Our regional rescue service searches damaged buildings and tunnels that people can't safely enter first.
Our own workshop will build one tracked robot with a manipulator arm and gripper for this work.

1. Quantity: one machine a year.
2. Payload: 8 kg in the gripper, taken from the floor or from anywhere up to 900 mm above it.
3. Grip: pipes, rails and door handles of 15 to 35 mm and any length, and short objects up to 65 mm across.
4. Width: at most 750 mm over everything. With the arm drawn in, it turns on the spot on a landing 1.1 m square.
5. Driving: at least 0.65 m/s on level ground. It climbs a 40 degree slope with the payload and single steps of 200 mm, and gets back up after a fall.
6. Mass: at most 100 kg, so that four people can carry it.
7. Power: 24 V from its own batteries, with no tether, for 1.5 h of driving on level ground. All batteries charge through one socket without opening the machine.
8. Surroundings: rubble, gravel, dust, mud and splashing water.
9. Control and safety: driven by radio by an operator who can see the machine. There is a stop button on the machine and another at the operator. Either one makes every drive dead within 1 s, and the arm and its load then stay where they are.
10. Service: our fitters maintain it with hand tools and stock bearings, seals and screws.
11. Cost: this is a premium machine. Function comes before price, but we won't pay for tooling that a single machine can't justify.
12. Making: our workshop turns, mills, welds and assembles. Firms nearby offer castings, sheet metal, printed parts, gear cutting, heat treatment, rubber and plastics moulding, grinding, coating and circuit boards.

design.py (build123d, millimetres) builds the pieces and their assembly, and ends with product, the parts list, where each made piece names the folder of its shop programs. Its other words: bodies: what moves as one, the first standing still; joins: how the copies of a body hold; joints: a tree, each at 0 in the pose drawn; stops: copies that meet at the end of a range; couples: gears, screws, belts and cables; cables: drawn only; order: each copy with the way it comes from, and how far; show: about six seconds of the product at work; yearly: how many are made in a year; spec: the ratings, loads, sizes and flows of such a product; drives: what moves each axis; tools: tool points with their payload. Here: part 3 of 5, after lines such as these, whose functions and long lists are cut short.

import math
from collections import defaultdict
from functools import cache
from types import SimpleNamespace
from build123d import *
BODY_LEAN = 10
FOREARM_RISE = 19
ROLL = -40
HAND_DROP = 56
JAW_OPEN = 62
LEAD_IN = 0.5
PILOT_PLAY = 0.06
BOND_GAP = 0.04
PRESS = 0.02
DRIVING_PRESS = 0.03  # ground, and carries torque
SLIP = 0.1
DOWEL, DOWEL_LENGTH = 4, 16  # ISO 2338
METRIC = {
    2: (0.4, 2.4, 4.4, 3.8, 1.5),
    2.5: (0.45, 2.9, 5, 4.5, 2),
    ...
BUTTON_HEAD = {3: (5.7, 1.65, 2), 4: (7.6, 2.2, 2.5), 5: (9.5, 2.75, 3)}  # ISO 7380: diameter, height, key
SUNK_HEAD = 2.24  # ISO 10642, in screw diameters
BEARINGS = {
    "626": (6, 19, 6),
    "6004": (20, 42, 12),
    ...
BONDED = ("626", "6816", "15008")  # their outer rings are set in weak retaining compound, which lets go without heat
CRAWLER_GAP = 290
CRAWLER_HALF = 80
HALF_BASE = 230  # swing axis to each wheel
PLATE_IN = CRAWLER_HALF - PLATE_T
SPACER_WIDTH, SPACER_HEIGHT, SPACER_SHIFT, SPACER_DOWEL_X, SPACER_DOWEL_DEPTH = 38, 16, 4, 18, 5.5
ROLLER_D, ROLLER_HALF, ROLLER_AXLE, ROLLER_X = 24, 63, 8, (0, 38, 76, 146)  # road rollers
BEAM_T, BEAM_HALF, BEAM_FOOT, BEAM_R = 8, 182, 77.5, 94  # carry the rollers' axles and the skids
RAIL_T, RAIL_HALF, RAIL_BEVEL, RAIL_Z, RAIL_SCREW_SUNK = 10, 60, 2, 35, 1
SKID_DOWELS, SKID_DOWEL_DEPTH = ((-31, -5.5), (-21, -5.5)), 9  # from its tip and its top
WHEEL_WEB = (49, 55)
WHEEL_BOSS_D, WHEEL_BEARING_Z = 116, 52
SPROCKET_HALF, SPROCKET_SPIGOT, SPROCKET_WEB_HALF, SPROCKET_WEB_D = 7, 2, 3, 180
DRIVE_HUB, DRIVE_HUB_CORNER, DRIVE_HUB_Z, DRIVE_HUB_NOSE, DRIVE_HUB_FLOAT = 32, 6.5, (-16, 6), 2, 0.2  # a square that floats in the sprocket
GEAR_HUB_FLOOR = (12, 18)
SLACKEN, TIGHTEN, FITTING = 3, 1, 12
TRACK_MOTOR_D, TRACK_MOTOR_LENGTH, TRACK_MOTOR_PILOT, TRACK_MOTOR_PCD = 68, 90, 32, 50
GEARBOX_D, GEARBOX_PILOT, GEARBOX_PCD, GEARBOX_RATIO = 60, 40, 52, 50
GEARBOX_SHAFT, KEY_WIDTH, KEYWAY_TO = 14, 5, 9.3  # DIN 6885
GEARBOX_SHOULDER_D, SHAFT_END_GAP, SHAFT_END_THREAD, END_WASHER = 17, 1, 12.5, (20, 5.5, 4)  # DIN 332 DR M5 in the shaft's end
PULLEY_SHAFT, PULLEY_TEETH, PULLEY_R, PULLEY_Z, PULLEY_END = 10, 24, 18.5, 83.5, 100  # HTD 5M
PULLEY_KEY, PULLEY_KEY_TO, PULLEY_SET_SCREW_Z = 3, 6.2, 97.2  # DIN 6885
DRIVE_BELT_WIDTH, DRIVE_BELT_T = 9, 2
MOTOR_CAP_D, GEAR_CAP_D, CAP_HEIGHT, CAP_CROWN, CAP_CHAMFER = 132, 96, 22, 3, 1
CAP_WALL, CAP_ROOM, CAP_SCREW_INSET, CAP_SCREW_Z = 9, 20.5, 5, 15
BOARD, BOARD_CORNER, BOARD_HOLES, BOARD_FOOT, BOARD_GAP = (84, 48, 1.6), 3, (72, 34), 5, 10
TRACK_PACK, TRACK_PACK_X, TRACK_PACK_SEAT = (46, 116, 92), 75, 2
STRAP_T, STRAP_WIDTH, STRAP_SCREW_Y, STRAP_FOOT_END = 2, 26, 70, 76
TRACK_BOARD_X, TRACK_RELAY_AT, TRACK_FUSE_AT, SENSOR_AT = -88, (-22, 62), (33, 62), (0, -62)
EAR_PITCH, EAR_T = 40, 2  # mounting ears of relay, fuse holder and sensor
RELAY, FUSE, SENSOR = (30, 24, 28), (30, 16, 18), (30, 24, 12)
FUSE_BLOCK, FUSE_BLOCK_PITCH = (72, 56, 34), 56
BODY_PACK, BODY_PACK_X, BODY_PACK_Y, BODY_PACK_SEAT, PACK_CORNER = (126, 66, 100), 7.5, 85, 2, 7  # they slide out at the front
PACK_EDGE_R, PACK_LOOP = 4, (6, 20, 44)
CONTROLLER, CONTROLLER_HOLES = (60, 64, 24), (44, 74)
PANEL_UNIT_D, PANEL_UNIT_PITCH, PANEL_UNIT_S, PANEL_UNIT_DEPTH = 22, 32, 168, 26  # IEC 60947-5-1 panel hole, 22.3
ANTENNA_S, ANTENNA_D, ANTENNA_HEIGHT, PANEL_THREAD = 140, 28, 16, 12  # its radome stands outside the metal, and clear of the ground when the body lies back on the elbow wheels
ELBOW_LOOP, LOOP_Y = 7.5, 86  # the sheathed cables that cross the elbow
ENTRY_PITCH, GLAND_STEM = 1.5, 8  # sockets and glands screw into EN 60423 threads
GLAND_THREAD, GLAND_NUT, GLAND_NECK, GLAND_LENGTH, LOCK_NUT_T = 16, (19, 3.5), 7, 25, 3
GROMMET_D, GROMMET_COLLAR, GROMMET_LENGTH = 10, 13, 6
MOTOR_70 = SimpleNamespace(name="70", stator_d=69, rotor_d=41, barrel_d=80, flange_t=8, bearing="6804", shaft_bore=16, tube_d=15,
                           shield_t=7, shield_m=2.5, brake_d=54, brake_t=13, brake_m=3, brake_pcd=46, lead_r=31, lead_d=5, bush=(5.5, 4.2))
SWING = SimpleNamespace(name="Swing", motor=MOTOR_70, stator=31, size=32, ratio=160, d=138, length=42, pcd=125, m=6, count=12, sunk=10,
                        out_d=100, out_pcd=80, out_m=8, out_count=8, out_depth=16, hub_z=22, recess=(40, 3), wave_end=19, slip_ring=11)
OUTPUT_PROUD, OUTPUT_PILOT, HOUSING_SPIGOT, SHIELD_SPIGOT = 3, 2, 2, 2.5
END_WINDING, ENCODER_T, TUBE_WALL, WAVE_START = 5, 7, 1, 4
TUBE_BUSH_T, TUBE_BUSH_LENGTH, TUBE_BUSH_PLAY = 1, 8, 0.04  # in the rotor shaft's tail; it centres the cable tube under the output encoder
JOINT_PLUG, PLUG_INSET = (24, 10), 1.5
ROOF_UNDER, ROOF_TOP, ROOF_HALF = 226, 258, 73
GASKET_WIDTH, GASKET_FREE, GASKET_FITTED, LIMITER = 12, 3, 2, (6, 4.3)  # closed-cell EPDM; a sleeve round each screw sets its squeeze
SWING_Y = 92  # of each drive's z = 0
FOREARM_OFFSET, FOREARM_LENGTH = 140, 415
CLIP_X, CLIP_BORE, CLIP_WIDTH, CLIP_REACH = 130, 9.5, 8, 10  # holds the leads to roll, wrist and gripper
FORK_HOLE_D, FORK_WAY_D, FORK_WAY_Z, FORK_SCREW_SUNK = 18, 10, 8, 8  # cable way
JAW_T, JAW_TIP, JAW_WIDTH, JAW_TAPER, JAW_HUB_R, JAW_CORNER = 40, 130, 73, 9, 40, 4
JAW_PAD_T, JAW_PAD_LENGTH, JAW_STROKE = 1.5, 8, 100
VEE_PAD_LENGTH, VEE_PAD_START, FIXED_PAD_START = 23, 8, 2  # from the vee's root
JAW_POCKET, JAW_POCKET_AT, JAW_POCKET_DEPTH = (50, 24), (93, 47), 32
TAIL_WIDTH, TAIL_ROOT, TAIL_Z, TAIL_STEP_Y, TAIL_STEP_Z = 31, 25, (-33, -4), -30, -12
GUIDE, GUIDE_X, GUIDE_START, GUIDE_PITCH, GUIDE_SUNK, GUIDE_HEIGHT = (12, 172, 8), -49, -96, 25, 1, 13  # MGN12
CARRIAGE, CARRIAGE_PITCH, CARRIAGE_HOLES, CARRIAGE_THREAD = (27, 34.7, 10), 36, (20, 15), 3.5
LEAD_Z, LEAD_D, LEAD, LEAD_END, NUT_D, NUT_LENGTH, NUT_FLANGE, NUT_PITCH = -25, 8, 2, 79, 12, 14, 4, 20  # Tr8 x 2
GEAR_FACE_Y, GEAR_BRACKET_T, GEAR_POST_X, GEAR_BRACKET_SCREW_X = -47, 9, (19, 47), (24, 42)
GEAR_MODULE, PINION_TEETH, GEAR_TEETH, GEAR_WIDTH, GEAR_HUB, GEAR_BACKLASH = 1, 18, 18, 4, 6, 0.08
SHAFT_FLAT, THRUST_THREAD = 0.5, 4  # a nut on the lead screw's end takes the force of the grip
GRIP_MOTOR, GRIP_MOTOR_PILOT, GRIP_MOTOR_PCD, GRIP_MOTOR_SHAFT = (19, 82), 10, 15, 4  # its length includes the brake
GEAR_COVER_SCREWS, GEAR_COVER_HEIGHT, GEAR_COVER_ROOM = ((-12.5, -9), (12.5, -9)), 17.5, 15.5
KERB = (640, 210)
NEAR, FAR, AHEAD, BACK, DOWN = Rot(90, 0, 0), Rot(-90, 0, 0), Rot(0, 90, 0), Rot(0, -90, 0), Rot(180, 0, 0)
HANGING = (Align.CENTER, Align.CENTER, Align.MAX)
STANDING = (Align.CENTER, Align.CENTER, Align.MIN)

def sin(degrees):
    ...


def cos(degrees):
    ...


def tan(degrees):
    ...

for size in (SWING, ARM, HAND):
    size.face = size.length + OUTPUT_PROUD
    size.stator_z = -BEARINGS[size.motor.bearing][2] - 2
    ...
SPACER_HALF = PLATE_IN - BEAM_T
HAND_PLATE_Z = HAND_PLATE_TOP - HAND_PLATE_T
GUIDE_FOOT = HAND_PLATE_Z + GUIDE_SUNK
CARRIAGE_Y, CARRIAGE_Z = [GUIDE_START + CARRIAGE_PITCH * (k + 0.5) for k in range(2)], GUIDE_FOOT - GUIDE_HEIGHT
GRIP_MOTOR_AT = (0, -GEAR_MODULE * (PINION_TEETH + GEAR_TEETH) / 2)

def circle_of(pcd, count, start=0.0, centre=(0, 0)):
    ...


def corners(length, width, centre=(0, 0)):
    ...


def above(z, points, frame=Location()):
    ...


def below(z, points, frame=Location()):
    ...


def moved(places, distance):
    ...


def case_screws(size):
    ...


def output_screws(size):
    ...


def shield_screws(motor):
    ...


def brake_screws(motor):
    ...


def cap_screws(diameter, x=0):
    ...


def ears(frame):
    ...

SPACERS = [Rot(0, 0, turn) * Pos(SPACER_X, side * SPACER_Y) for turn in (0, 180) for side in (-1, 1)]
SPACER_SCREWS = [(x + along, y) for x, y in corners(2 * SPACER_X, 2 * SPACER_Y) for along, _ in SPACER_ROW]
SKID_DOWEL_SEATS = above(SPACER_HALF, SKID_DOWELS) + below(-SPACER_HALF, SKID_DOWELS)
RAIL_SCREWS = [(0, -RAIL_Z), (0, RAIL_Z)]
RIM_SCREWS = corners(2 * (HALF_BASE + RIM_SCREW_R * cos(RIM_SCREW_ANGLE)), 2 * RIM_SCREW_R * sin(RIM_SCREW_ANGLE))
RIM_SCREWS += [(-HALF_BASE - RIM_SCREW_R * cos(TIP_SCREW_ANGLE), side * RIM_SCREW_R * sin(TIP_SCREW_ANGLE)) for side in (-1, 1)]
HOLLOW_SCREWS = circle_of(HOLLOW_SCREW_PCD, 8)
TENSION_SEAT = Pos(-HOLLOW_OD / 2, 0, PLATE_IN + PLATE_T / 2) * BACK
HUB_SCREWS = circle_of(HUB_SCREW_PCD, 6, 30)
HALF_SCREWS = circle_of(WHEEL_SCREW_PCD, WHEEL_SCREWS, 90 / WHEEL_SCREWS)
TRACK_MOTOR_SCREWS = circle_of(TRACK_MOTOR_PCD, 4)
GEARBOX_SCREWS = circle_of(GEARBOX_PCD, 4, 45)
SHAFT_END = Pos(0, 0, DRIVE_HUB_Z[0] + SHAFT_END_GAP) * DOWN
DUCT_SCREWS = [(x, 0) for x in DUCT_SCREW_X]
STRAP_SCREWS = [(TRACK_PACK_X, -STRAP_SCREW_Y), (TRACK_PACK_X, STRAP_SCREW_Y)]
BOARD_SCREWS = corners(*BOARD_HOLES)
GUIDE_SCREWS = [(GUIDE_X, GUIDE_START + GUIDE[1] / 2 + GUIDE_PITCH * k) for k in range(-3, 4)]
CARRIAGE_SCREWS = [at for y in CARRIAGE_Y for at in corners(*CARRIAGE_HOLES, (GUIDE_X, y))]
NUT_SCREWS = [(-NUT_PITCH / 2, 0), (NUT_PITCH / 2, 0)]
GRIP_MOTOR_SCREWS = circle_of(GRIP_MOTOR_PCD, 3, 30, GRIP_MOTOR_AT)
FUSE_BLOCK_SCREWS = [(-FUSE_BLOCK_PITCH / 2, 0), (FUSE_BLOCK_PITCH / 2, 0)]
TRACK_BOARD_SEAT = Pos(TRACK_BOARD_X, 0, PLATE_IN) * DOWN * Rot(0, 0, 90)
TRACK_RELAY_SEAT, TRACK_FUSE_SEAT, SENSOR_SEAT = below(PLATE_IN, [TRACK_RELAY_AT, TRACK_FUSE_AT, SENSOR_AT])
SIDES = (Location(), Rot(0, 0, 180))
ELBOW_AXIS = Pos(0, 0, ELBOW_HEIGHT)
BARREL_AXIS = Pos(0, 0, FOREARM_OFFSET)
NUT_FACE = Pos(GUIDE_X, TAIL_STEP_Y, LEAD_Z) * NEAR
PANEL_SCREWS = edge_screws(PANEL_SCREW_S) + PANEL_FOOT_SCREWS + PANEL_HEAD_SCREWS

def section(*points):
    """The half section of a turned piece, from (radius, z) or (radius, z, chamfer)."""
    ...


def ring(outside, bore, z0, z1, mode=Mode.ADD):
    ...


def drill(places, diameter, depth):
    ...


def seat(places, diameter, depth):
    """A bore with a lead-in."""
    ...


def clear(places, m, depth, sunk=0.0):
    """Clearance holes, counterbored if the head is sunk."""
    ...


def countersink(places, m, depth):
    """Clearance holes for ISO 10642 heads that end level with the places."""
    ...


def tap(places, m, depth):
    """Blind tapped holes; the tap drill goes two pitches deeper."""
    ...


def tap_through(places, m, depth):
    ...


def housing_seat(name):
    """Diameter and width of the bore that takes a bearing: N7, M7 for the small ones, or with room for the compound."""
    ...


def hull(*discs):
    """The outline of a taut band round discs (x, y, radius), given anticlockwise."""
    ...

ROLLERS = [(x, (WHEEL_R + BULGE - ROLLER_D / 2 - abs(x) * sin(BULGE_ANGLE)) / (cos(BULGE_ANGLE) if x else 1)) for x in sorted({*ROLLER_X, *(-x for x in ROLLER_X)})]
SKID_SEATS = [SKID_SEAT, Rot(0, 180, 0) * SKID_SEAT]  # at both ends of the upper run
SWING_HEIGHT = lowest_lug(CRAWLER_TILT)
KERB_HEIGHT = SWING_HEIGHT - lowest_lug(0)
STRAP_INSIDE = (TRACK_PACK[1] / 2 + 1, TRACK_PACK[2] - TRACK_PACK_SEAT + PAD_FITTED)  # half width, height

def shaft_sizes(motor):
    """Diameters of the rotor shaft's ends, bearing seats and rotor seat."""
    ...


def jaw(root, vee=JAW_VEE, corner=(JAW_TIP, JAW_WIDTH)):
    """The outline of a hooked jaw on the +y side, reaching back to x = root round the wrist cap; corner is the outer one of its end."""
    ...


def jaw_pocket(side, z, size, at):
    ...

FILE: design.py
def make_moving_jaw():
    """As it stands when shut."""
    back, top, start = GUIDE_X - TAIL_WIDTH / 2, HAND_PLATE_Z - 1, CARRIAGE_Y[0] - CARRIAGE_HOLES[1] / 2 - 6
    head, whole = jaw(-JAW_HUB_R + 1) & Pos(-JAW_HUB_R + 8, 0) * Rectangle(2 * JAW_TIP, 2 * JAW_TIP, align=(Align.MIN, Align.MIN)), jaw(back)
    with BuildPart() as finger:
        extrude(Pos(0, 0, top) * head, -JAW_T)
        with BuildSketch(Plane.XY.offset(TAIL_Z[0])) as tail:
            add(whole)
            with Locations((GUIDE_X, start)):
                Rectangle(TAIL_WIDTH, TAIL_ROOT - start, align=(Align.CENTER, Align.MIN))
            fillet(tail.vertices().sort_by_distance((back + TAIL_WIDTH, TAIL_ROOT, TAIL_Z[0]))[0], 8)
        extrude(amount=TAIL_Z[1] - TAIL_Z[0])
        with Locations((GUIDE_X, TAIL_STEP_Y, TAIL_STEP_Z)):  # the gears lie under this step
            Box(TAIL_WIDTH, GUIDE[1], JAW_T, align=(Align.CENTER, Align.MAX, Align.MAX), mode=Mode.SUBTRACT)
        with Locations((GUIDE_X, 0, CARRIAGE_Z)):  # the channel that grips the carriages
            Box(CARRIAGE[0] + PILOT_PLAY, 2 * GUIDE[1], CARRIAGE[2], align=STANDING, mode=Mode.SUBTRACT)
        jaw_pocket(1, top - JAW_T, JAW_POCKET, JAW_POCKET_AT)
        clear(below(TAIL_STEP_Z, CARRIAGE_SCREWS), 3, CARRIAGE_Z - TAIL_STEP_Z, 3)
        drill([NUT_FACE], LEAD_D + 2, 2 * JAW_WIDTH)
        drill([NUT_FACE], NUT_D + SLIP, NUT_LENGTH + 1)
        tap(above(0, NUT_SCREWS, NUT_FACE), 3, 7)
    return finger.part


def make_jaw_pad():
    with BuildPart() as pad:
        Box(JAW_PAD_LENGTH, JAW_T - 2, JAW_PAD_T, align=STANDING)
    return pad.part


def make_vee_pad():
    with BuildPart() as pad:
        Box(VEE_PAD_LENGTH, JAW_T - 2, JAW_PAD_T, align=STANDING)
    return pad.part


def vee_pads(vee, middle, side):
    """Seats on both flanks of a vee, that far from its root, in the jaw on that side."""
    root = Vector(vee[1][0], side * vee[1][1], HAND_PLATE_Z - 0.5 - JAW_T / 2)
    slopes = [math.degrees(math.atan2(side * y - root.Y, x - root.X)) for x, y in vee[::2]]
    return [Pos(root) * Rot(0, 0, slope) * Pos(middle, 0) * turn for slope, turn in zip(slopes, (FAR, NEAR)[::side])]


GEAR_ROOM, PINION_ROOM = (GEAR_MODULE * (teeth / 2 + 1) + 0.7 for teeth in (GEAR_TEETH, PINION_TEETH))
GEAR_CASE = ((0, 0, GEAR_ROOM + 1.3), (*GEAR_COVER_SCREWS[0], 4.5), (*GRIP_MOTOR_AT, PINION_ROOM + 1.3), (*GEAR_COVER_SCREWS[1], 4.5))


def make_gear_bracket():
    """z = 0 is the face toward the gears, the lead screw on its axis. Its post rises to the hand plate beside the carriage."""
    seat_d, width = housing_seat("626")
    top, shoulder, (near, far) = HAND_PLATE_Z - LEAD_Z, GEAR_CASE[0][2], GEAR_POST_X
    with BuildPart() as bracket:
        with BuildSketch() as outline:
            add(hull(*GEAR_CASE[:3], (far, 0, 0), (far, shoulder, 0)))
            Polygon((near, shoulder), (far, shoulder), (far, top), (near, top), align=None)
            fillet(outline.vertices().sort_by_distance((near, shoulder))[0], 4.2)
        extrude(amount=-GEAR_BRACKET_T)
        seat(above(0, [(0, 0)]), seat_d, width)
        drill(above(0, [(0, 0)]), round(seat_d) - 5, GEAR_BRACKET_T)
        drill(below(-GEAR_BRACKET_T, [GRIP_MOTOR_AT]), GRIP_MOTOR_PILOT + SLIP, 2.5)
        drill(above(0, [GRIP_MOTOR_AT]), GRIP_MOTOR_SHAFT + 3, GEAR_BRACKET_T)
        clear(above(0, GRIP_MOTOR_SCREWS), 2, GEAR_BRACKET_T, 2.5)
        tap_through(above(0, GEAR_COVER_SCREWS), 3, GEAR_BRACKET_T)
        tap(above(top, [(x, GEAR_BRACKET_T / 2) for x in GEAR_BRACKET_SCREW_X], FAR), 4, 9.5)
    return bracket.part


def make_gear_cover():
    with BuildPart() as cover:
        extrude(hull(*GEAR_CASE), GEAR_COVER_HEIGHT)
        with BuildSketch():
            Circle(GEAR_ROOM)
            with Locations(GRIP_MOTOR_AT):
                Circle(PINION_ROOM)
        extrude(amount=GEAR_COVER_ROOM, mode=Mode.SUBTRACT)
        clear(above(GEAR_COVER_HEIGHT, GEAR_COVER_SCREWS), 3, GEAR_COVER_HEIGHT, 3)
    return cover.part


def involute(teeth):
    """A spur gear's outline, 20 degree pressure angle, with a tooth on +x."""
    pitch_r = GEAR_MODULE * teeth / 2
    base_r, root_r, tip_r = pitch_r * cos(20), pitch_r - 1.25 * GEAR_MODULE, pitch_r + GEAR_MODULE

    def flank(r, middle, side):
        roll = math.acos(min(base_r / r, 1))
        half = 90 / teeth + math.degrees(tan(20) - math.radians(20) - math.tan(roll) + roll - GEAR_BACKLASH / 2 / pitch_r)
        return r * cos(middle + side * half), r * sin(middle + side * half)

    start = max(base_r, root_r)
    radii = (start, (start + tip_r) / 2, tip_r)
    edges = []
    for k in range(teeth):
        middle, after = 360 * k / teeth, 360 * (k + 1) / teeth
        edges += [Edge.make_three_point_arc(*[flank(r, middle, side) for r in radii]) for side in (-1, 1)]
        edges += [Edge.make_line(flank(tip_r, middle, -1), flank(tip_r, middle, 1)), Edge.make_line(flank(root_r, middle, 1), flank(root_r, after, -1))]
        if start > root_r:
            edges += [Edge.make_line(flank(root_r, middle, side), flank(start, middle, side)) for side in (-1, 1)]
    return Face(Wire(edges))


def gear_hub_d(bore):
    return bore + 8


def set_screw_seat(bore):
    return Pos(gear_hub_d(bore) / 2, 0, GEAR_WIDTH + GEAR_HUB / 2) * AHEAD


def gear(teeth, bore):
    extrude(involute(teeth), GEAR_WIDTH, dir=(0, 0, 1))
    Cylinder(gear_hub_d(bore) / 2, GEAR_WIDTH + GEAR_HUB, align=STANDING)
    drill(above(GEAR_WIDTH + GEAR_HUB, [(0, 0)]), bore + PRESS, GEAR_WIDTH + GEAR_HUB)
    tap_through([set_screw_seat(bore)], 3, gear_hub_d(bore) / 2)


def make_grip_pinion():
    with BuildPart() as pinion:
        gear(PINION_TEETH, GRIP_MOTOR_SHAFT)
    return pinion.part


def make_grip_gear():
    with BuildPart() as wheel:
        gear(GEAR_TEETH, BEARINGS["626"][0])
        ring(BEARINGS["626"][0] + 3, BEARINGS["626"][0] + PRESS, -1, 0)  # bears on the inner ring
    return wheel.part


# Bought parts

def socket(z, key, depth):
    extrude(Pos(0, 0, z) * Face(Wire.make_polygon(circle_of(key / cos(30), 6))), -depth, mode=Mode.SUBTRACT)


@cache
def make_screw(standard, m, length):
    head, key, tip = METRIC[m][3] / 2, METRIC[m][4], ((0, -length), (m / 2, -length, 0.12 * m))
    with BuildPart() as screw:
        if standard == "ISO4762":
            revolve(section(*tip, (m / 2, 0), (head, 0), (head, m, m / 10), (0, m)))
            socket(m, key, 0.55 * m)
        elif standard == "ISO7380":
            diameter, height, key = BUTTON_HEAD[m]
            revolve(section(*tip, (m / 2, 0), (diameter / 2, 0), (diameter / 2, 0.15 * height), (0.38 * diameter, 0.65 * height), (0.22 * diameter, height), (0, height)))
            socket(height, key, 0.7 * height)
        elif standard == "ISO10642":
            revolve(section(*tip, (m / 2, (1 - SUNK_HEAD) * m / 2), (SUNK_HEAD * m / 2, 0), (0, 0)))
            socket(0, 0.6 * m, 0.4 * m)
        else:
            revolve(section(*tip, (m / 2, 0), (0, 0)))
            socket(0, m / 2, m / 2)
    return screw.part


def make_thrust_nut():
    with BuildPart() as nut:
        extrude(Face(Wire.make_polygon(circle_of(10 / cos(30), 6))), 3)
        drill(above(3, [(0, 0)]), 6, 3)
    return nut.part


def make_dowel():
    with BuildPart() as pin:
        revolve(section((0, 0), (DOWEL / 2, 0, 0.4), (DOWEL / 2, DOWEL_LENGTH, 0.4), (0, DOWEL_LENGTH)))
    return pin.part


def make_road_roller():
    with BuildPart() as shell:
        ring(ROLLER_D, ROLLER_AXLE + SLIP, -ROLLER_HALF, ROLLER_HALF)
    return shell.part


def make_roller_axle():
    end = PLATE_IN - LEAD_IN
    with BuildPart() as axle:
        revolve(section((0, -end), (ROLLER_AXLE / 2, -end, 1), (ROLLER_AXLE / 2, end, 1), (0, end)))
    return axle.part


def make_o_ring(bore, cord):
    with BuildPart() as seal:
        Torus((bore + cord) / 2, cord / 2)
    return seal.part


def make_sleeve(outside, bore, length):
    with BuildPart() as sleeve:
        ring(outside, bore, 0, length)
    return sleeve.part


def make_bearing_ring(name, outer):
    bore, outside, width = BEARINGS[name]
    race = bore + 0.32 * (outside - bore)
    inside, outside = ((race + 0.5) / 2, outside / 2) if outer else (bore / 2, race / 2)
    with BuildPart() as half:
        revolve(section((inside, 0, 0.3), (outside, 0, 0.3), (outside, width, 0.3), (inside, width, 0.3)))
    return half.part


def make_lip_seal(bore, outside, width):
    with BuildPart() as seal:
        revolve(section((outside / 2, 0), (outside / 2, width), (bore / 2 + 1, width), (bore / 2, width / 3), (bore / 2 + 1.5, 1), (bore / 2 + 3, width - 2),
                        (outside / 2 - 2, width - 2), (outside / 2 - 2, 0)))
    return seal.part


def make_reducer_case(size):
    with BuildPart() as case:
        ring(size.d, size.out_d + 1, 0, size.length)
        drill(above(size.length, case_screws(size)), METRIC[size.m][1], size.length)
        drill(above(size.length, case_screws(size)), METRIC[size.m][3] + 0.5, size.sunk)
    return case.part


def make_reducer_output(size):
    r, tube = size.out_d / 2, (size.motor.tube_d + BOND_GAP) / 2
    with BuildPart() as output:
        revolve(section((r - 1.5, WAVE_START - 1), (r, WAVE_START - 1), (r, size.face, LEAD_IN), (size.recess[0] / 2, size.face, LEAD_IN), (size.recess[0] / 2, size.tube[1]),
                        (tube, size.tube[1]), (tube, size.hub_z), (r - 1.5, size.hub_z)))
        drill(above(size.face, output_screws(size)), size.out_m, size.out_depth)
    return output.part


def make_wave_generator(size):
    r, bore = size.out_d / 2 - 2, shaft_sizes(size.motor)[0] / 2
    with BuildPart() as cam:
        revolve(section((bore, WAVE_START), (r, WAVE_START), (r, size.wave_end), (r - 8, size.wave_end), (r - 8, WAVE_START + 4), (bore + 4, WAVE_START + 4),
                        (bore + 4, size.wave_end), (bore, size.wave_end)))
    return cam.part


def make_stator(size):
    motor = size.motor
    bore, depth = motor.rotor_d + 1, (motor.stator_d - motor.rotor_d - 1) / 2
    with BuildPart() as stator:
        ring(motor.stator_d, bore, size.stator_z - size.stator + END_WINDING, size.stator_z - END_WINDING)
        with Locations((0, 0, size.stator_z)), PolarLocations((bore + depth) / 2 - 0.3, 12):
            Box(depth - 3.4, bore / 4.3, size.stator, align=HANGING)
    return stator.part


def make_rotor(size):
    with BuildPart() as rotor:
        ring(size.motor.rotor_d, shaft_sizes(size.motor)[2], size.stator_z - size.stator + END_WINDING, size.stator_z - END_WINDING)
    return rotor.part


def make_brake_body(motor):
    """Pressure plate, armature and magnet, with the disc's room between them; z = 0 bears on the end shield."""
    shaft = shaft_sizes(motor)[1]
    with BuildPart() as brake:
        ring(motor.brake_d, shaft + 5, -motor.brake_t, 0)
        ring(motor.brake_pcd - motor.brake_m - 2, 0, -4.3, -1.7, Mode.SUBTRACT)
        clear(above(0, brake_screws(motor)), motor.brake_m, motor.brake_t)
    return brake.part

def make_brake_disc(motor):
    bore = shaft_sizes(motor)[0]
    with BuildPart() as disc:
        ring(bore + 5, bore, -9, -1)
        ring(motor.brake_pcd - motor.brake_m - 3, bore, -4, -2)
    return disc.part


def make_lead_bush(motor):
    """Keeps the stator's leads off the end shield."""
    return make_sleeve(motor.bush[0] - BOND_GAP, motor.bush[1], motor.shield_t + SHIELD_SPIGOT)


def make_joint_plug():
    """Gathers the leads of stator, brake and encoder; it sits in the notch of the encoder's head."""
    with BuildPart() as plug:
        Box(*JOINT_PLUG, ENCODER_T, align=HANGING)
    return plug.part


def make_encoder_head(motor):
    """Reads both rings; z = 0 bears on the brake."""
    with BuildPart() as head:
        ring(motor.brake_d, shaft_sizes(motor)[0] + 7, -ENCODER_T, 0)
        with Locations((0, motor.lead_r - PLUG_INSET)):
            Box(*JOINT_PLUG, ENCODER_T, align=HANGING, mode=Mode.SUBTRACT)
        drill(below(-ENCODER_T, brake_screws(motor)), METRIC[motor.brake_m][1], ENCODER_T)
        drill(below(-ENCODER_T, brake_screws(motor)), METRIC[motor.brake_m][3] + 0.3, 3)
    return head.part


def make_encoder_ring(motor, output):
    end = shaft_sizes(motor)[0]
    with BuildPart() as disc:
        ring(end + 6, *((motor.tube_d + BOND_GAP, -ENCODER_T, -4) if output else (end, -3, -0.5)))
    return disc.part


def make_slip_ring_stator():
    with BuildPart() as stator:
        ring(MOTOR_70.brake_d, 31, -SWING.slip_ring, 0)
        clear(below(-SWING.slip_ring, brake_screws(MOTOR_70)), 3, SWING.slip_ring, 6)
    return stator.part


def make_slip_ring_rotor():
    with BuildPart() as rotor:
        ring(30, MOTOR_70.tube_d + BOND_GAP, -SWING.slip_ring, -1)
    return rotor.part


def make_track_motor():
    with BuildPart() as motor:
        r, back = TRACK_MOTOR_D / 2, PLATE_IN - TRACK_MOTOR_LENGTH
        revolve(section((0, back), (r - 8, back, 1), (r - 8, back + 22), (r, back + 22, 1), (r, PLATE_IN), (TRACK_MOTOR_PILOT / 2, PLATE_IN),
                        (TRACK_MOTOR_PILOT / 2, PLATE_IN + 3, LEAD_IN), (0, PLATE_IN + 3)))
        drill(above(PLATE_IN + 3, [(0, 0)]), PULLEY_SHAFT + SLIP, 30)
        drill(above(PLATE_IN, TRACK_MOTOR_SCREWS), 4, 10)
    return motor.part


def make_pulley_shaft(start):
    with BuildPart() as shaft:
        revolve(section((0, start), (PULLEY_SHAFT / 2, start), (PULLEY_SHAFT / 2, PULLEY_END, LEAD_IN), (0, PULLEY_END)))
        with Locations((0, 0, PULLEY_Z)):
            Box(PULLEY_KEY_TO, PULLEY_KEY, PULLEY_END - PULLEY_Z - 1, align=(Align.MIN, Align.CENTER, Align.MIN))
    return shaft.part


GEARBOX_SPLIT, PLANET_CARRIER = 40, (36, 8)  # where its two shafts meet; the carrier is the output shaft's head


def make_gearbox_case():
    floor, input_r, output_r = GEAR_HUB_FLOOR[1], (PULLEY_SHAFT + SLIP) / 2, (GEARBOX_SHOULDER_D + SLIP) / 2
    with BuildPart() as case:
        revolve(section((output_r, floor - 3), (GEARBOX_PILOT / 2, floor - 3, LEAD_IN), (GEARBOX_PILOT / 2, floor), (GEARBOX_D / 2, floor), (GEARBOX_D / 2, PLATE_IN, 1),
                        (input_r, PLATE_IN), (input_r, GEARBOX_SPLIT), (output_r, GEARBOX_SPLIT)))
        with Locations((0, 0, GEARBOX_SPLIT)):
            Cylinder((PLANET_CARRIER[0] + SLIP) / 2, PLANET_CARRIER[1] + SLIP, align=HANGING, mode=Mode.SUBTRACT)
        drill(below(floor, GEARBOX_SCREWS), 5, 10)
    return case.part


def make_gearbox_output():
    """Its h7 end stops short of the drive hub's nose, so that the washer bears on the hub."""
    end, shoulder, r = SHAFT_END.position.Z, DRIVE_HUB_Z[1], (GEARBOX_SHAFT - PRESS) / 2
    with BuildPart() as shaft:
        revolve(section((0, end), (r, end, LEAD_IN), (r, shoulder), (GEARBOX_SHOULDER_D / 2, shoulder), (GEARBOX_SHOULDER_D / 2, GEARBOX_SPLIT - 0.5), (0, GEARBOX_SPLIT - 0.5)))
        with Locations((0, 0, GEARBOX_SPLIT - SLIP / 2)):
            Cylinder(PLANET_CARRIER[0] / 2, PLANET_CARRIER[1], align=HANGING)
        drill(above(GEARBOX_SPLIT, [(0, 0)]), PULLEY_SHAFT + 0.5, 6)
        with Locations((0, 0, end + 2)):
            Box(KEYWAY_TO - 0.3, KEY_WIDTH, shoulder - end - 3, align=(Align.MIN, Align.CENTER, Align.MIN))
        tap([SHAFT_END], 5, SHAFT_END_THREAD)
    return shaft.part


PULLEY_HUB_D = 20


def make_pulley():
    top = PULLEY_Z + DRIVE_BELT_WIDTH + 1
    with BuildPart() as pulley:
        with BuildSketch(Plane.XY.offset(PULLEY_Z)):
            Circle(PULLEY_R)
            with PolarLocations(PULLEY_R - 0.5, PULLEY_TEETH):
                Circle(1.6, mode=Mode.SUBTRACT)
        extrude(amount=top - PULLEY_Z)
        for z in (PULLEY_Z - 1, top):
            ring(2 * PULLEY_R + 5, 0, z, z + 1)
        ring(PULLEY_HUB_D, 0, top, PULLEY_END)
        drill(above(PULLEY_END, [(0, 0)]), PULLEY_SHAFT + PRESS, PULLEY_END)
        Box(PULLEY_KEY_TO + 0.2, PULLEY_KEY, PULLEY_END, align=(Align.MIN, Align.CENTER, Align.MIN), mode=Mode.SUBTRACT)
        drill([Pos(PULLEY_HUB_D / 2, 0, PULLEY_SET_SCREW_Z) * AHEAD], 3, PULLEY_HUB_D / 2)
    return pulley.part


def make_drive_belt():
    with BuildPart() as belt:
        with BuildSketch(Plane.XY.offset(PULLEY_Z + 0.5)):
            with Locations((-HALF_BASE / 2, 0)):
                SlotCenterToCenter(HALF_BASE, 2 * (PULLEY_R + DRIVE_BELT_T))
                SlotCenterToCenter(HALF_BASE, 2 * PULLEY_R, mode=Mode.SUBTRACT)
        extrude(amount=DRIVE_BELT_WIDTH)
    return belt.part


def make_pack(length, width, height, corner):
    with BuildPart() as pack:
        with BuildSketch():
            RectangleRounded(length, width, corner)
        extrude(amount=height)
    return pack.part


def make_body_pack():
    """Its round top edge leads it under the roof pad, and a loop of webbing pulls it out."""
    length, (depth, width, height) = BODY_PACK[0], PACK_LOOP
    block = make_pack(*BODY_PACK, PACK_CORNER)
    with BuildPart() as pack:
        add(block)
        fillet(pack.edges().group_by(Axis.Z)[-1], PACK_EDGE_R)
        with Locations((length / 2, 0, BODY_PACK[2] / 3)):
            Box(depth, width, height, align=(Align.MIN, Align.CENTER, Align.CENTER))
            Box(depth - 1, width, height - 2, align=(Align.MIN, Align.CENTER, Align.CENTER), mode=Mode.SUBTRACT)
    return pack.part


def make_fuse_block():
    with BuildPart() as block:
        Box(*FUSE_BLOCK, align=STANDING)
        clear(above(FUSE_BLOCK[2], FUSE_BLOCK_SCREWS), 3, FUSE_BLOCK[2])
    return block.part


def make_eared_box(length, width, height):
    with BuildPart() as box:
        Box(length, width, height, align=STANDING)
        with BuildSketch():
            SlotCenterToCenter(EAR_PITCH, 10)
        extrude(amount=EAR_T)
        clear(ears(DOWN * Pos(0, 0, -EAR_T)), 3, EAR_T)
    return box.part


def make_controller():
    with BuildPart() as box:
        Box(*CONTROLLER, align=STANDING)
        Box(CONTROLLER[0], CONTROLLER_HOLES[1] + 10, EAR_T, align=STANDING)
        clear(above(EAR_T, corners(*CONTROLLER_HOLES)), 3, EAR_T)
    return box.part


def make_panel_unit(knob_d, height):
    """A 22 mm unit; z = 0 is the panel's outside."""
    r = PANEL_UNIT_D / 2
    with BuildPart() as unit:
        revolve(section((0, -PANEL_UNIT_DEPTH), (r - 1, -PANEL_UNIT_DEPTH), (r - 1, -PANEL_THREAD), (r, -PANEL_THREAD), (r, 0), (r + 3, 0), (r + 3, 3, 1), (r - 3, 3),
                        (r - 3, height / 2), (knob_d / 2, height / 2), (knob_d / 2, height, height / 5), (0, height)))
    return unit.part


def make_antenna():
    """A plastic radome on a threaded stud; z = 0 is the panel's outside."""
    r = PANEL_UNIT_D / 2
    with BuildPart() as antenna:
        revolve(section((0, -PANEL_THREAD), (r, -PANEL_THREAD), (r, 0), (ANTENNA_D / 2, 0), (ANTENNA_D / 2, ANTENNA_HEIGHT), (0, ANTENNA_HEIGHT)))
        fillet(antenna.edges().group_by(Axis.Z)[-1], ANTENNA_D / 4)
    return antenna.part


def make_grommet(cable_d):
    with BuildPart() as grommet:
        ring(GROMMET_D + 0.1, cable_d, -GROMMET_LENGTH, 0)
        ring(GROMMET_COLLAR, cable_d, 0, 2)
    return grommet.part


def make_blanking_plug():
    r = FORK_HOLE_D / 2 + SLIP
    with BuildPart() as plug:
        revolve(section((0, -4), (r, -4, LEAD_IN), (r, 0), (r + 2, 0), (r + 2, 1.5, LEAD_IN), (0, 1.5)))
    return plug.part


def make_cable_socket(size):
    """z = 0 is the outside of the wall, on which it seals."""
    stem, (collar_d, collar), (nose_d, nose) = size.thread / 2, size.collar, size.nose
    with BuildPart() as body:
        revolve(section((0, -size.stem), (stem, -size.stem, LEAD_IN), (stem, 0), (collar_d / 2, 0), (collar_d / 2, collar), (nose_d / 2, collar), (nose_d / 2, nose, LEAD_IN), (0, nose)))
    return body.part


def side_outlet(at, diameter):
    with Locations(Pos(*at) * AHEAD):
        Cylinder(diameter / 2, at[0], align=HANGING)


def make_angled_plug(size):
    """With the nut that draws it onto the socket."""
    mouth, (nose_d, nose) = size.collar[1] + LEAD_IN, size.nose
    with BuildPart() as plug:
        revolve(section((0, nose), (nose_d / 2, nose), (nose_d / 2, mouth), (size.plug_d / 2, mouth, LEAD_IN), (size.plug_d / 2, size.height, 2), (0, size.height)))
        side_outlet(size.outlet, size.boot_d)
    return plug.part


def make_cable_gland():
    stem, (flats, collar) = GLAND_THREAD / 2, GLAND_NUT
    hexagon = Face(Wire.make_polygon(circle_of(flats / cos(30), 6)))
    with BuildPart() as gland:
        revolve(section((0, -GLAND_STEM), (stem, -GLAND_STEM, LEAD_IN), (stem, GLAND_NECK), (flats / 2 + 1, GLAND_NECK, 1), (flats / 2 + 1, GLAND_LENGTH, 3), (0, GLAND_LENGTH)))
        extrude(hexagon, collar)
        drill(above(GLAND_LENGTH, [(0, 0)]), ELBOW_LOOP, GLAND_LENGTH + GLAND_STEM)
    return gland.part


def make_lock_nut():
    with BuildPart() as nut:
        extrude(Face(Wire.make_polygon(circle_of(GLAND_NUT[0] / cos(30), 6))), LOCK_NUT_T)
        drill(above(LOCK_NUT_T, [(0, 0)]), GLAND_THREAD, LOCK_NUT_T)
    return nut.part


def make_cable_clip():
    outside = CLIP_BORE / 2 + 1
    with BuildPart() as clip:
        with BuildSketch(Plane.XZ):
            with Locations((-CLIP_WIDTH / 2, 0)):
                Rectangle(CLIP_REACH + CLIP_WIDTH / 2, EAR_T, align=(Align.MIN, Align.MIN))
            with Locations((CLIP_REACH, outside + 0.2)):
                Circle(outside)
                Circle(CLIP_BORE / 2, mode=Mode.SUBTRACT)
        extrude(amount=CLIP_WIDTH / 2, both=True)
        clear(above(EAR_T, [(0, 0)]), 3, EAR_T)
    return clip.part


def make_tube_bush(motor):
    return make_sleeve(motor.tube_d + 2 * TUBE_BUSH_T + DRIVING_PRESS, motor.tube_d + TUBE_BUSH_PLAY, TUBE_BUSH_LENGTH)


def make_guide_rail():
    with BuildPart() as guide:
        with Locations((GUIDE_X, GUIDE_START + GUIDE[1] / 2, GUIDE_FOOT)):
            Box(*GUIDE, align=HANGING)
        drill(below(GUIDE_FOOT - GUIDE[2], GUIDE_SCREWS), 3.5, GUIDE[2])
        drill(below(GUIDE_FOOT - GUIDE[2], GUIDE_SCREWS), 6, 4.5)
    return guide.part


def make_carriage():
    with BuildPart() as block:
        with Locations((0, 0, CARRIAGE_Z)):
            Box(*CARRIAGE, align=STANDING)
        with Locations((0, 0, GUIDE_FOOT)):
            Box(GUIDE[0] + PILOT_PLAY, CARRIAGE[1], GUIDE[2] + PILOT_PLAY / 2, align=HANGING, mode=Mode.SUBTRACT)
        drill(below(CARRIAGE_Z, corners(*CARRIAGE_HOLES)), 3, CARRIAGE_THREAD)
    return block.part


GEAR_END = 1 + GEAR_WIDTH + GEAR_HUB


def shaft_flat(diameter):
    """Under the set screw of a gear."""
    with Locations((diameter / 2 - SHAFT_FLAT, 0, GEAR_END)):
        Box(2, diameter, GEAR_HUB, align=(Align.MIN, Align.CENTER, Align.MAX), mode=Mode.SUBTRACT)


def make_lead_screw():
    bore, _, width = BEARINGS["626"]
    tip, end = GEAR_FACE_Y - LEAD_END, GEAR_END + THRUST_THREAD
    with BuildPart() as screw:
        revolve(section((0, tip), (LEAD_D / 2, tip, 1), (LEAD_D / 2, -width), (bore / 2, -width), (bore / 2, end, 0.3), (0, end)))
        shaft_flat(bore)
    return screw.part


def make_lead_nut():
    with BuildPart() as nut:
        with BuildSketch():
            SlotCenterToCenter(NUT_PITCH - 2, NUT_D)
        extrude(amount=NUT_FLANGE)
        ring(NUT_D, 0, -NUT_LENGTH, 0)
        drill(above(NUT_FLANGE, [(0, 0)]), LEAD_D + PILOT_PLAY, NUT_FLANGE + NUT_LENGTH)
        countersink(above(NUT_FLANGE, NUT_SCREWS), 3, NUT_FLANGE)
    return nut.part


def make_grip_motor():
    diameter, length = GRIP_MOTOR
    with BuildPart() as motor:
        with Locations((*GRIP_MOTOR_AT, -GEAR_BRACKET_T)):
            Cylinder(diameter / 2, length, align=HANGING)
            Cylinder(GRIP_MOTOR_PILOT / 2, 2, align=STANDING)
        drill(above(2 - GEAR_BRACKET_T, [GRIP_MOTOR_AT]), GRIP_MOTOR_SHAFT + PILOT_PLAY, 12)
        drill(above(-GEAR_BRACKET_T, GRIP_MOTOR_SCREWS), 2, 4.5)
    return motor.part


def make_grip_motor_shaft():
    with BuildPart() as shaft:
        ring(GRIP_MOTOR_SHAFT, 0, -GEAR_BRACKET_T - 9, GEAR_END)
        shaft_flat(GRIP_MOTOR_SHAFT)
    return shaft.part


def make_kerb():
    with BuildPart() as stone:
        Box(*KERB, KERB_HEIGHT, align=STANDING)
        chamfer(stone.edges().filter_by(Axis.Z) + stone.edges().group_by(Axis.Z)[-1], 8)
    return stone.part


# Layout: where each copy stands, on which body, and in which order it goes on

PLACES, BODIES = defaultdict(list), defaultdict(list, {"left crawler": []})
JOINS, JOINTS, STOPS, COUPLES, DRIVES, CABLES = [], [], [], [], [], []
SCREW_NAMES = {"ISO4762": "Cap screw", "ISO7380": "Button screw", "ISO10642": "Countersunk screw", "ISO4026": "Set screw"}
SCREWS = {}

SWING_AXIS = Pos(0, 0, SWING_HEIGHT)
BODY = SWING_AXIS * Rot(0, BODY_LEAN, 0)
TURRET = BODY * Pos(0, 0, ROOF_TOP)
FOREARM = TURRET * ELBOW_AXIS * Rot(0, -BODY_LEAN - FOREARM_RISE, 0)
BARREL = FOREARM * BARREL_AXIS
FORK = BARREL * Pos(FOREARM_LENGTH, 0, 0) * Rot(ROLL, 0, 0) * NEAR
PALM = FORK * Rot(0, 0, -HAND_DROP)
MOVING_JAW = PALM * Pos(0, JAW_OPEN, 0)


def point(frame, *at):
    return [round(v, 4) for v in (frame * Pos(*at)).position]


def way(frame, direction=(0, 0, 1)):
    return [round(v, 6) for v in ((frame * Pos(*direction)).position - frame.position).normalized()]


def fit(piece, place, body, join=None, to=None):
    """Sets one copy and gives its name."""
    PLACES[piece].append(place)
    name = f"{piece}-{len(PLACES[piece])}"
    BODIES[body].append(name)
    if join:
        JOINS.append([name, to, join])
    return name


def put(copies, frame=None, travel=40):
    """A step of the assembly: the copies come in along the frame's z axis."""
    step = {"put": copies if isinstance(copies, list) else [copies]}
    return step | {"from": way(frame), "travel": travel} if frame else step


def unit(name, steps, frame, travel):
    """Steps that build a group aside and then put it in."""
    return [{"group": name, "steps": steps}, put("@" + name, frame, travel)]


def screw(standard, m, length, frame, places, body):
    piece = f"{SCREW_NAMES[standard]} M{m}x{length}"
    SCREWS[piece] = {"bought": f"{standard} M{m}x{length}", "finish": "blackened steel" if standard in ("ISO4762", "ISO10642") else "stainless steel"}
    return put([fit(piece, frame * place, body) for place in places], frame * places[0], length + 2)


def bearing(name, place, housing, shaft_body, pressed_on=None):
    """Both rings; housing is (copy, body). The inner ring slides on, unless a copy is named for it."""
    return [fit(f"Bearing {name} outer", place, housing[1], "glue" if name in BONDED else "press", housing[0]),
            fit(f"Bearing {name} inner", place, shaft_body, pressed_on and "press", pressed_on)]


def hinge(name, on, moves, frame, **more):
    JOINTS.append({"name": name, "type": "hinge", "on": on, "moves": moves, "at": point(frame, 0, 0, 0), "axis": way(frame)} | more)


def cable(d, *stops, finish="black rubber"):
    """A cable through stops (body, frame, point), its corners bent to over three diameters."""
    spots = [(frame * Pos(*at)).position for _, frame, at in stops]
    legs = [b - a for a, b in zip(spots, spots[1:])]
    turns = [math.radians(a.get_angle(b)) for a, b in zip(legs, legs[1:])]
    wants = [0, *(3.2 * d * math.tan(turn / 2) for turn in turns), 0]
    shares = [min(1, 0.999 * leg.length / max(a + b, 1e-6)) for leg, a, b in zip(legs, wants, wants[1:])]
    through = [(stops[0][0], spots[0], legs[0])]
    for k in range(1, len(stops) - 1):
        cut = wants[k] * min(shares[k - 1], shares[k])
        for spot, leg in ((spots[k] - legs[k - 1].normalized() * cut, legs[k - 1]), (spots[k] + legs[k].normalized() * cut, legs[k])):
            if (spot - through[-1][1]).length > 1.5 and (spot - spots[-1]).length > 1.5:
                through.append((stops[k][0], spot, leg))
    through.append((stops[-1][0], spots[-1], legs[-1]))
    CABLES.append({"d": round(d, 1), "finish": finish, "through": [[body, [round(v, 2) for v in spot], [round(v, 4) for v in leg.normalized()]] for body, spot, leg in through]})


def on(body, frame, *points):
    return [(body, frame, at) for at in points]


def boards(frame, count, body, length):
    """A stack of driver boards on spacers, drawn down by four screws."""
    steps, z = [], 0
    for k in range(count):
        spacer, height = ("Long spacer", BOARD_GAP) if k else ("Short spacer", BOARD_FOOT)
        steps.append(put([fit(spacer, place, body) for place in above(z, BOARD_SCREWS, frame)], frame, 15))
        steps.append(put(fit("Driver board", frame * Pos(0, 0, z + height), body), frame, 20))
        z += height + BOARD[2]
    return steps + [screw("ISO4762", 3, length, frame, above(z, BOARD_SCREWS), body)]


def plug_z(level):
    """Height of a board's plugs above the seat of its stack."""
    return BOARD_FOOT + level * (BOARD_GAP + BOARD[2]) + BOARD[2] + 3


def eared(piece, frame, body):
    return [put(fit(piece, frame, body), frame), screw("ISO4762", 3, 8, frame, ears(DOWN * Pos(0, 0, -EAR_T)), body)]


def outlet(frame, body, size):
    """A sealed socket in a wall, and the plug of an outside cable on it."""
    return [put(fit(f"{size.name} {piece}", frame, body), frame, 15) for piece in ("socket", "plug")]


def joint_drive(joint, size, frame, fixed, output_frame, moving, rating, sense=-1):
    """Motor, reducer, brake and encoders of one joint, built aside."""
    motor, rotor_body, back = size.motor, f"{joint} rotor", frame * DOWN
    width = BEARINGS[motor.bearing][2]
    housing = fit(f"{size.name} motor housing", frame, fixed)
    stator = fit(f"{size.name} stator", frame, fixed, "glue", housing)
    shaft = fit(f"{size.name} rotor shaft", frame, rotor_body)
    rotor = fit(f"{size.name} rotor", frame, rotor_body, "glue", shaft)
    shield = fit(f"End shield {motor.name}", frame * Pos(0, 0, size.end), fixed)
    case, output = fit(f"{size.name} reducer case", frame, fixed), fit(f"{size.name} reducer output", output_frame, moving)
    cam = fit(f"{size.name} wave generator", frame, rotor_body, "press", shaft)
    tube = fit(f"{size.name} cable tube", output_frame, moving, "glue", output)
    brake, encoder = frame * Pos(0, 0, size.brake_z), frame * Pos(0, 0, size.encoder_z)
    head = fit(f"Encoder {motor.name} head", encoder, fixed)
    steps = [
        put(housing),
        put(bearing(motor.bearing, frame * Pos(0, 0, -width), (housing, fixed), rotor_body, shaft), back, 50),
        put(stator, back, 50),
        *unit(rotor_body, [put(shaft), put(fit(f"Tube bush {motor.name}", frame * Pos(0, 0, size.encoder_z - 3), rotor_body, "press", shaft), back, 12), put(rotor, back, 60)], back, 70),
        *unit(f"{joint} end shield", [put(shield), put(fit(f"Lead bush {motor.name}", brake * Pos(0, motor.lead_r), fixed, "glue", shield), back, 12),
                                      put(bearing(motor.bearing, frame * Pos(0, 0, size.end + SHIELD_SPIGOT - width), (shield, fixed), rotor_body, shaft), frame, 12)], back, 35),
        screw("ISO4762", motor.shield_m, 2 * round(motor.shield_t / 2 + 2.25), frame, below(size.brake_z, shield_screws(motor)), fixed),
        put([case, output, cam], frame, 25),
        put(tube, frame, size.tube[1] - size.tube[0] + 20),
        put([fit(f"Brake {motor.name} magnet", brake, fixed), fit(f"Brake {motor.name} disc", brake, rotor_body, "glue", shaft)], back, 40),
        put([head, fit(f"Encoder {motor.name} motor ring", encoder, rotor_body, "glue", shaft),
             fit(f"Encoder {motor.name} output ring", encoder, moving, "glue", tube)], back, 25),
        put(fit("Joint plug", encoder * Pos(0, motor.lead_r - PLUG_INSET), fixed, "glue", head), back, 15),
    ]
    head_z, length = size.tail + 3, 25 if motor is MOTOR_70 else 22
    if size.slip_ring:
        rear = frame * Pos(0, 0, size.tail)
        steps.append(put([fit("Slip ring stator", rear, fixed), fit("Slip ring rotor", rear, moving, "glue", tube)], back, 15))
        head_z, length = size.tail - size.slip_ring + 6, 30
    steps.append(screw("ISO4762", motor.brake_m, length, frame, below(head_z, brake_screws(motor)), fixed))
    hinge(rotor_body, fixed, rotor_body, frame)
    COUPLES.append({"follows": rotor_body, "drive": joint, "ratio": sense * size.ratio, "between": [cam, output], "unit": True})
    DRIVES.append({"joint": joint, "by": [stator, rotor], "brake": True} | rating)
    for (x, y), colour in zip(circle_of(motor.lead_d / 2 - 0.3, 3, 90, (0, motor.lead_r)), ("red", "white", "black")):
        cable(motor.lead_d * 0.36, *on(fixed, frame, (x, y, size.stator_z - size.stator), (x, y, size.encoder_z)), finish=f"{colour} plastic")
    for x in (-5, 5):
        cable(1.2, *on(fixed, frame, (x, motor.brake_d / 2 - 0.6, size.brake_z - 6), (x, motor.lead_r + 1.5, size.brake_z - 6), (x, motor.lead_r + 1.5, size.encoder_z)), finish="blue plastic")
    return {"group": f"{joint} drive", "steps": steps}


def case_bolts(size, frame, body, length):
    return screw("ISO4762", size.m, length, frame, above(size.length - size.sunk, case_screws(size)), body)


def wheel(body, frame, piece, hubs, frame_body):
    """A sprocket, and two halves with their bearings screwed to it. Gives the sprocket and the steps."""
    sprocket = fit(piece, frame, body)
    steps = [put(sprocket)]
    for side, hub in zip((frame, frame * DOWN), hubs):
        half, sleeves = fit("Wheel half", side, body), [fit("Wheel sleeve", place, body) for place in above(SPROCKET_WEB_HALF, HALF_SCREWS, side)]
        steps += [put(sleeves, side, 15), put(half, side, 55), screw("ISO4762", 5, 60, side, above(WHEEL_WEB[1], HALF_SCREWS), body),
                  put(bearing("6816", side * Pos(0, 0, WHEEL_BEARING_Z), (half, body), frame_body, hub), side, 15)]
    return sprocket, unit(body, steps, frame, 140)

def crawler(side, outer):
    """outer: the crawler's frame, z through its outer plate."""
    body, inner, drive_wheel, idler = f"{side} crawler", outer * DOWN, f"{side} drive wheel", f"{side} idler"
    front, rear = Pos(HALF_BASE, 0), Pos(-HALF_BASE, 0)
    hollow_in, hollow_out = fit("Hollow hub", inner * front, body), fit("Hollow hub", outer * front, body)
    stub, gear_hub = fit("Stub hub", inner * rear, body), fit("Gear hub", outer * rear, body)

    def face(frame, plate):
        return [put(fit(plate, frame, body)), put(fit("Rim", frame, body), frame * DOWN, 20), screw("ISO7380", 3, 8, frame, above(CRAWLER_HALF, RIM_SCREWS), body)]

    def hub_screws(frame, slacken, length):
        return [screw("ISO4026", 4, length, frame * front, [TENSION_SEAT * DOWN * Pos(0, 0, length - slacken)], body),
                screw("ISO7380", 5, 16, frame * front, above(CRAWLER_HALF, HOLLOW_SCREWS), body), screw("ISO7380", 4, 14, frame * rear, above(CRAWLER_HALF, HUB_SCREWS), body)]

    def beams(frame):
        return put([fit("Roller beam", frame * turn * Pos(0, 0, SPACER_HALF + BEAM_T / 2), body) for turn in SIDES], outer, 15)

    # The inner plate with all that stands on it
    steps = face(inner, "Inner plate")
    steps += [put([hollow_in, stub], outer, 20), *hub_screws(inner, FITTING, 16), put(fit("Hub sleeve", outer * front, body, "glue", hollow_in), outer, 15),
              put(fit("Hub O-ring", outer * front, body), outer, 15), beams(inner)]
    for k, place in enumerate(SPACERS):
        spacer, top = fit("Spacer", outer * place, body), outer * place * Pos(SPACER_SHIFT, 0) * (FAR if k % 2 else NEAR) * Pos(0, 0, SPACER_HEIGHT / 2)
        ends = [outer * place * end * Pos(SPACER_DOWEL_X, 0, SPACER_HALF - SPACER_DOWEL_DEPTH) for end in (Location(), DOWN)]
        steps += unit(f"{side} spacer {k + 1}", [put(spacer), *[put(fit("Dowel", end, body, "press", spacer), end, 10) for end in ends], put(fit("Slide rail", top, body), top, 10),
                                                 screw("ISO10642", 5, 20, top, above(RAIL_T - RAIL_SCREW_SUNK, RAIL_SCREWS), body)], outer, 20)
    steps.append(screw("ISO7380", 4, 25, inner, above(CRAWLER_HALF, SPACER_SCREWS), body))
    for k, place in enumerate(outer * turn * end for turn in SIDES for end in SKID_SEATS):
        skid, ends = fit("Skid", place, body), [place * end for end in moved(SKID_DOWEL_SEATS, -SKID_DOWEL_DEPTH)]
        steps += unit(f"{side} skid {k + 1}", [put(skid), *[put(fit("Dowel", end, body, "press", skid), end, 12) for end in ends]], outer, 20)
    sprocket, rear_wheel = wheel(drive_wheel, outer * rear, "Drive sprocket", (gear_hub, stub), body)
    idler_sprocket, front_wheel = wheel(idler, outer * front * Rot(0, 0, 180), "Idler sprocket", (hollow_out, hollow_in), body)
    steps += rear_wheel + front_wheel
    pack = inner * Pos(TRACK_PACK_X, 0, PLATE_IN) * DOWN
    strap = fit("Pack strap", pack, body)
    steps += [put(fit("Crawler pack", pack * Pos(0, 0, -TRACK_PACK_SEAT), body), outer),
              *unit(f"{side} strap", [put(strap), put(fit("Strap pad", pack * Pos(0, 0, STRAP_INSIDE[1]), body, "glue", strap), inner, 100)], outer, 110),
              screw("ISO7380", 4, 8, inner, below(PLATE_IN - STRAP_T, STRAP_SCREWS), body), *boards(inner * TRACK_BOARD_SEAT, 1, body, 12),
              *eared("Relay", inner * TRACK_RELAY_SEAT, body), *eared("Fuse holder", inner * TRACK_FUSE_SEAT, body)]
    if side == "right":
        steps += eared("Inertial sensor", inner * SENSOR_SEAT, body)
    else:  # blanking screws, on sealant, shut the sensor's holes
        steps.append(screw("ISO7380", 3, 8, inner * SENSOR_SEAT, ears(DOWN), body))
    for k, place in enumerate(outer * turn * Pos(x, y) for turn in SIDES for x, y in ROLLERS):
        roller = f"{side} roller {k + 1}"
        steps.append(put([fit("Roller axle", place, body), fit("Road roller", place, roller)], outer, 15))
        hinge(roller, body, roller, place)
    steps.append(beams(outer))
    order = [put(fit("Swing flange", outer * Pos(0, 0, -CRAWLER_GAP / 2 - CRAWLER_HALF), body), outer, 20), *unit(f"{side} frame", steps, outer, 30),
             screw("ISO4762", SWING.out_m, 30, inner, below(PLATE_IN, output_screws(SWING)), body)]
    band = fit("Band", outer, body)
    order += [{"put": [copy], "in_place": "wound"} for copy in (band, fit("Belt", outer, body, "overmould", band))]

    # The outer plate with the track drive
    motor_body, input_body = f"{side} track motor", f"{side} gearbox input"
    motor, motor_shaft = fit("Track motor", outer, body), fit("Track motor shaft", outer, motor_body)
    gearbox = [fit("Gearbox case", outer * rear, body), fit("Gearbox input", outer * rear, input_body), fit("Gearbox output", outer * rear, drive_wheel)]
    pulleys, belt = [fit("Pulley", outer, motor_body), fit("Pulley", outer * rear, input_body)], fit("Drive belt", outer, body)
    steps = face(outer, "Outer plate") + [put(hollow_out, inner, 20)]
    nose = outer * rear * Pos(0, 0, DRIVE_HUB_Z[0]) * DOWN
    steps += unit(f"{side} gearbox", [put(gear_hub), put(gearbox, outer, 100), screw("ISO4762", 5, 14, outer * rear, below(GEAR_HUB_FLOOR[0], GEARBOX_SCREWS), body),
                                      put(fit("Drive hub", outer * rear, drive_wheel), inner, 30), put(fit("End washer", nose, drive_wheel), inner, 10),
                                      screw("ISO4762", 5, 14, nose, above(END_WASHER[2], [(0, 0)]), drive_wheel)], inner, 40)
    steps += [*hub_screws(outer, SLACKEN, 8), put([motor, motor_shaft], inner), screw("ISO7380", 4, 16, outer, above(CRAWLER_HALF, TRACK_MOTOR_SCREWS), body)]
    set_screw = [Pos(PULLEY_KEY_TO + 4, 0, PULLEY_SET_SCREW_Z) * AHEAD]
    steps += [*unit(f"{side} belt drive", [put(pulleys), {"put": [belt], "in_place": "wound"}], outer, 25),
              screw("ISO4026", 3, 4, outer, set_screw, motor_body), screw("ISO4026", 3, 4, outer * rear, set_screw, input_body)]
    lid = outer * Pos(0, 0, CRAWLER_HALF)
    steps += [put(fit("Belt duct", lid, body), outer), put([fit("Motor cap", lid * Rot(0, 0, 180), body), fit("Gear cap", lid * rear, body)], outer),
              screw("ISO4762", 3, 20, lid, above(CAP_SCREW_Z, DUCT_SCREWS + cap_screws(MOTOR_CAP_D) + cap_screws(GEAR_CAP_D, -HALF_BASE)), body)]
    order += [*unit(f"{side} outer plate", steps, outer, 110), screw("ISO7380", 4, 25, outer, above(CRAWLER_HALF, SPACER_SCREWS), body)]

    track = f"{side} track"
    for name, moves, at in ((track, drive_wheel, rear), (idler, idler, front), (input_body, input_body, rear), (motor_body, motor_body, Location())):
        hinge(name, body, moves, Pos((outer * at).position) * FAR)
    COUPLES.extend([{"follows": idler, "drive": track, "between": [idler_sprocket, sprocket], "belt": band},
                    {"follows": input_body, "drive": track, "ratio": GEARBOX_RATIO, "between": gearbox[1:], "unit": True},
                    {"follows": motor_body, "drive": input_body, "between": pulleys, "belt": belt}])
    DRIVES.append({"joint": track, "by": [motor, motor_shaft], "rated": 35, "peak": 70, "speed": 456, "brake": True})  # the peak is the driver's current limit

    z, end, ring_z = PLATE_IN - plug_z(0), BOARD[0] / 2, CRAWLER_GAP / 2 + CRAWLER_HALF - SWING_Y - SWING.tube[0]
    x, (relay_x, relay_y), (fuse_x, fuse_y) = TRACK_BOARD_X, TRACK_RELAY_AT, TRACK_FUSE_AT
    cable(4, *on(body, inner, (TRACK_PACK_X - TRACK_PACK[0] / 2, 30, 30), (fuse_x, 30, 30), (fuse_x, fuse_y, 30), (fuse_x, fuse_y, PLATE_IN - FUSE[2])), finish="red plastic")
    cable(4, *on(body, inner, (fuse_x - FUSE[0] / 2, fuse_y, 60), (relay_x + RELAY[0] / 2, relay_y, 60)), finish="red plastic")
    cable(4, *on(body, inner, (relay_x - RELAY[0] / 2, relay_y, 55), (x + 7, relay_y, z), (x + 7, end, z)), finish="red plastic")
    cable(4, *on(body, inner, (TRACK_PACK_X - TRACK_PACK[0] / 2, 44, 22), (-50, 44, 22), (x + 1, relay_y, 22), (x + 1, relay_y, z), (x + 1, end, z)))
    cable(2, *on(body, inner, (0.5, 3.5, ring_z), (0.5, 3.5, 40), (fuse_x + 7, fuse_y, 40), (fuse_x + 7, fuse_y, PLATE_IN - FUSE[2])), finish="red plastic")
    cable(2, *on(body, inner, (0.5, -3.5, ring_z), (0.5, -3.5, 40), (TRACK_PACK_X - TRACK_PACK[0] / 2, -3.5, 40)))  # the return, from the pack's negative
    cable(4, *on(body, inner, (-2.5, 0, ring_z), (-2.5, 0, 34), (x - 8, 60, 34), (x - 8, 60, z), (x - 8, end, z)))
    cable(2.5, *on(body, inner, (2.5, 0, ring_z), (2.5, 0, 26), (relay_x, relay_y, 26), (relay_x, relay_y, PLATE_IN - RELAY[2])), finish="yellow plastic")
    cable(6, *on(body, inner, (x, -end, z), (x, -end - 22, z), (x, -end - 22, -50), (-TRACK_MOTOR_D / 2 * cos(36), -TRACK_MOTOR_D / 2 * sin(36), -50)))
    cable(4, *on(body, inner, (x - 12, -end, z), (x - 12, -end - 16, z), (x - 12, -end - 16, 7), (-(TRACK_MOTOR_D / 2 - 8) * cos(30), -(TRACK_MOTOR_D / 2 - 8) * sin(30), 7)), finish="grey plastic")
    if side == "right":
        cable(3, *on(body, inner, (-SENSOR[0] / 2, SENSOR_AT[1], z), (x + 12, SENSOR_AT[1], z), (x + 12, -end, z)))
    return order


def sealed_panel(piece, frame):
    """A panel with its gasket and the sleeves in it. Gives the panel and the steps."""
    sheet = fit(piece, frame, "body")
    sleeves = [fit("Gasket sleeve", place, "body", "glue", sheet) for place in below(0, PANEL_SCREWS, frame)]
    return sheet, [put(sheet), put(fit("Panel gasket", frame * Pos(0, 0, -GASKET_FREE), "body", "glue", sheet), frame * DOWN, 10), put(sleeves, frame * DOWN, 10)]
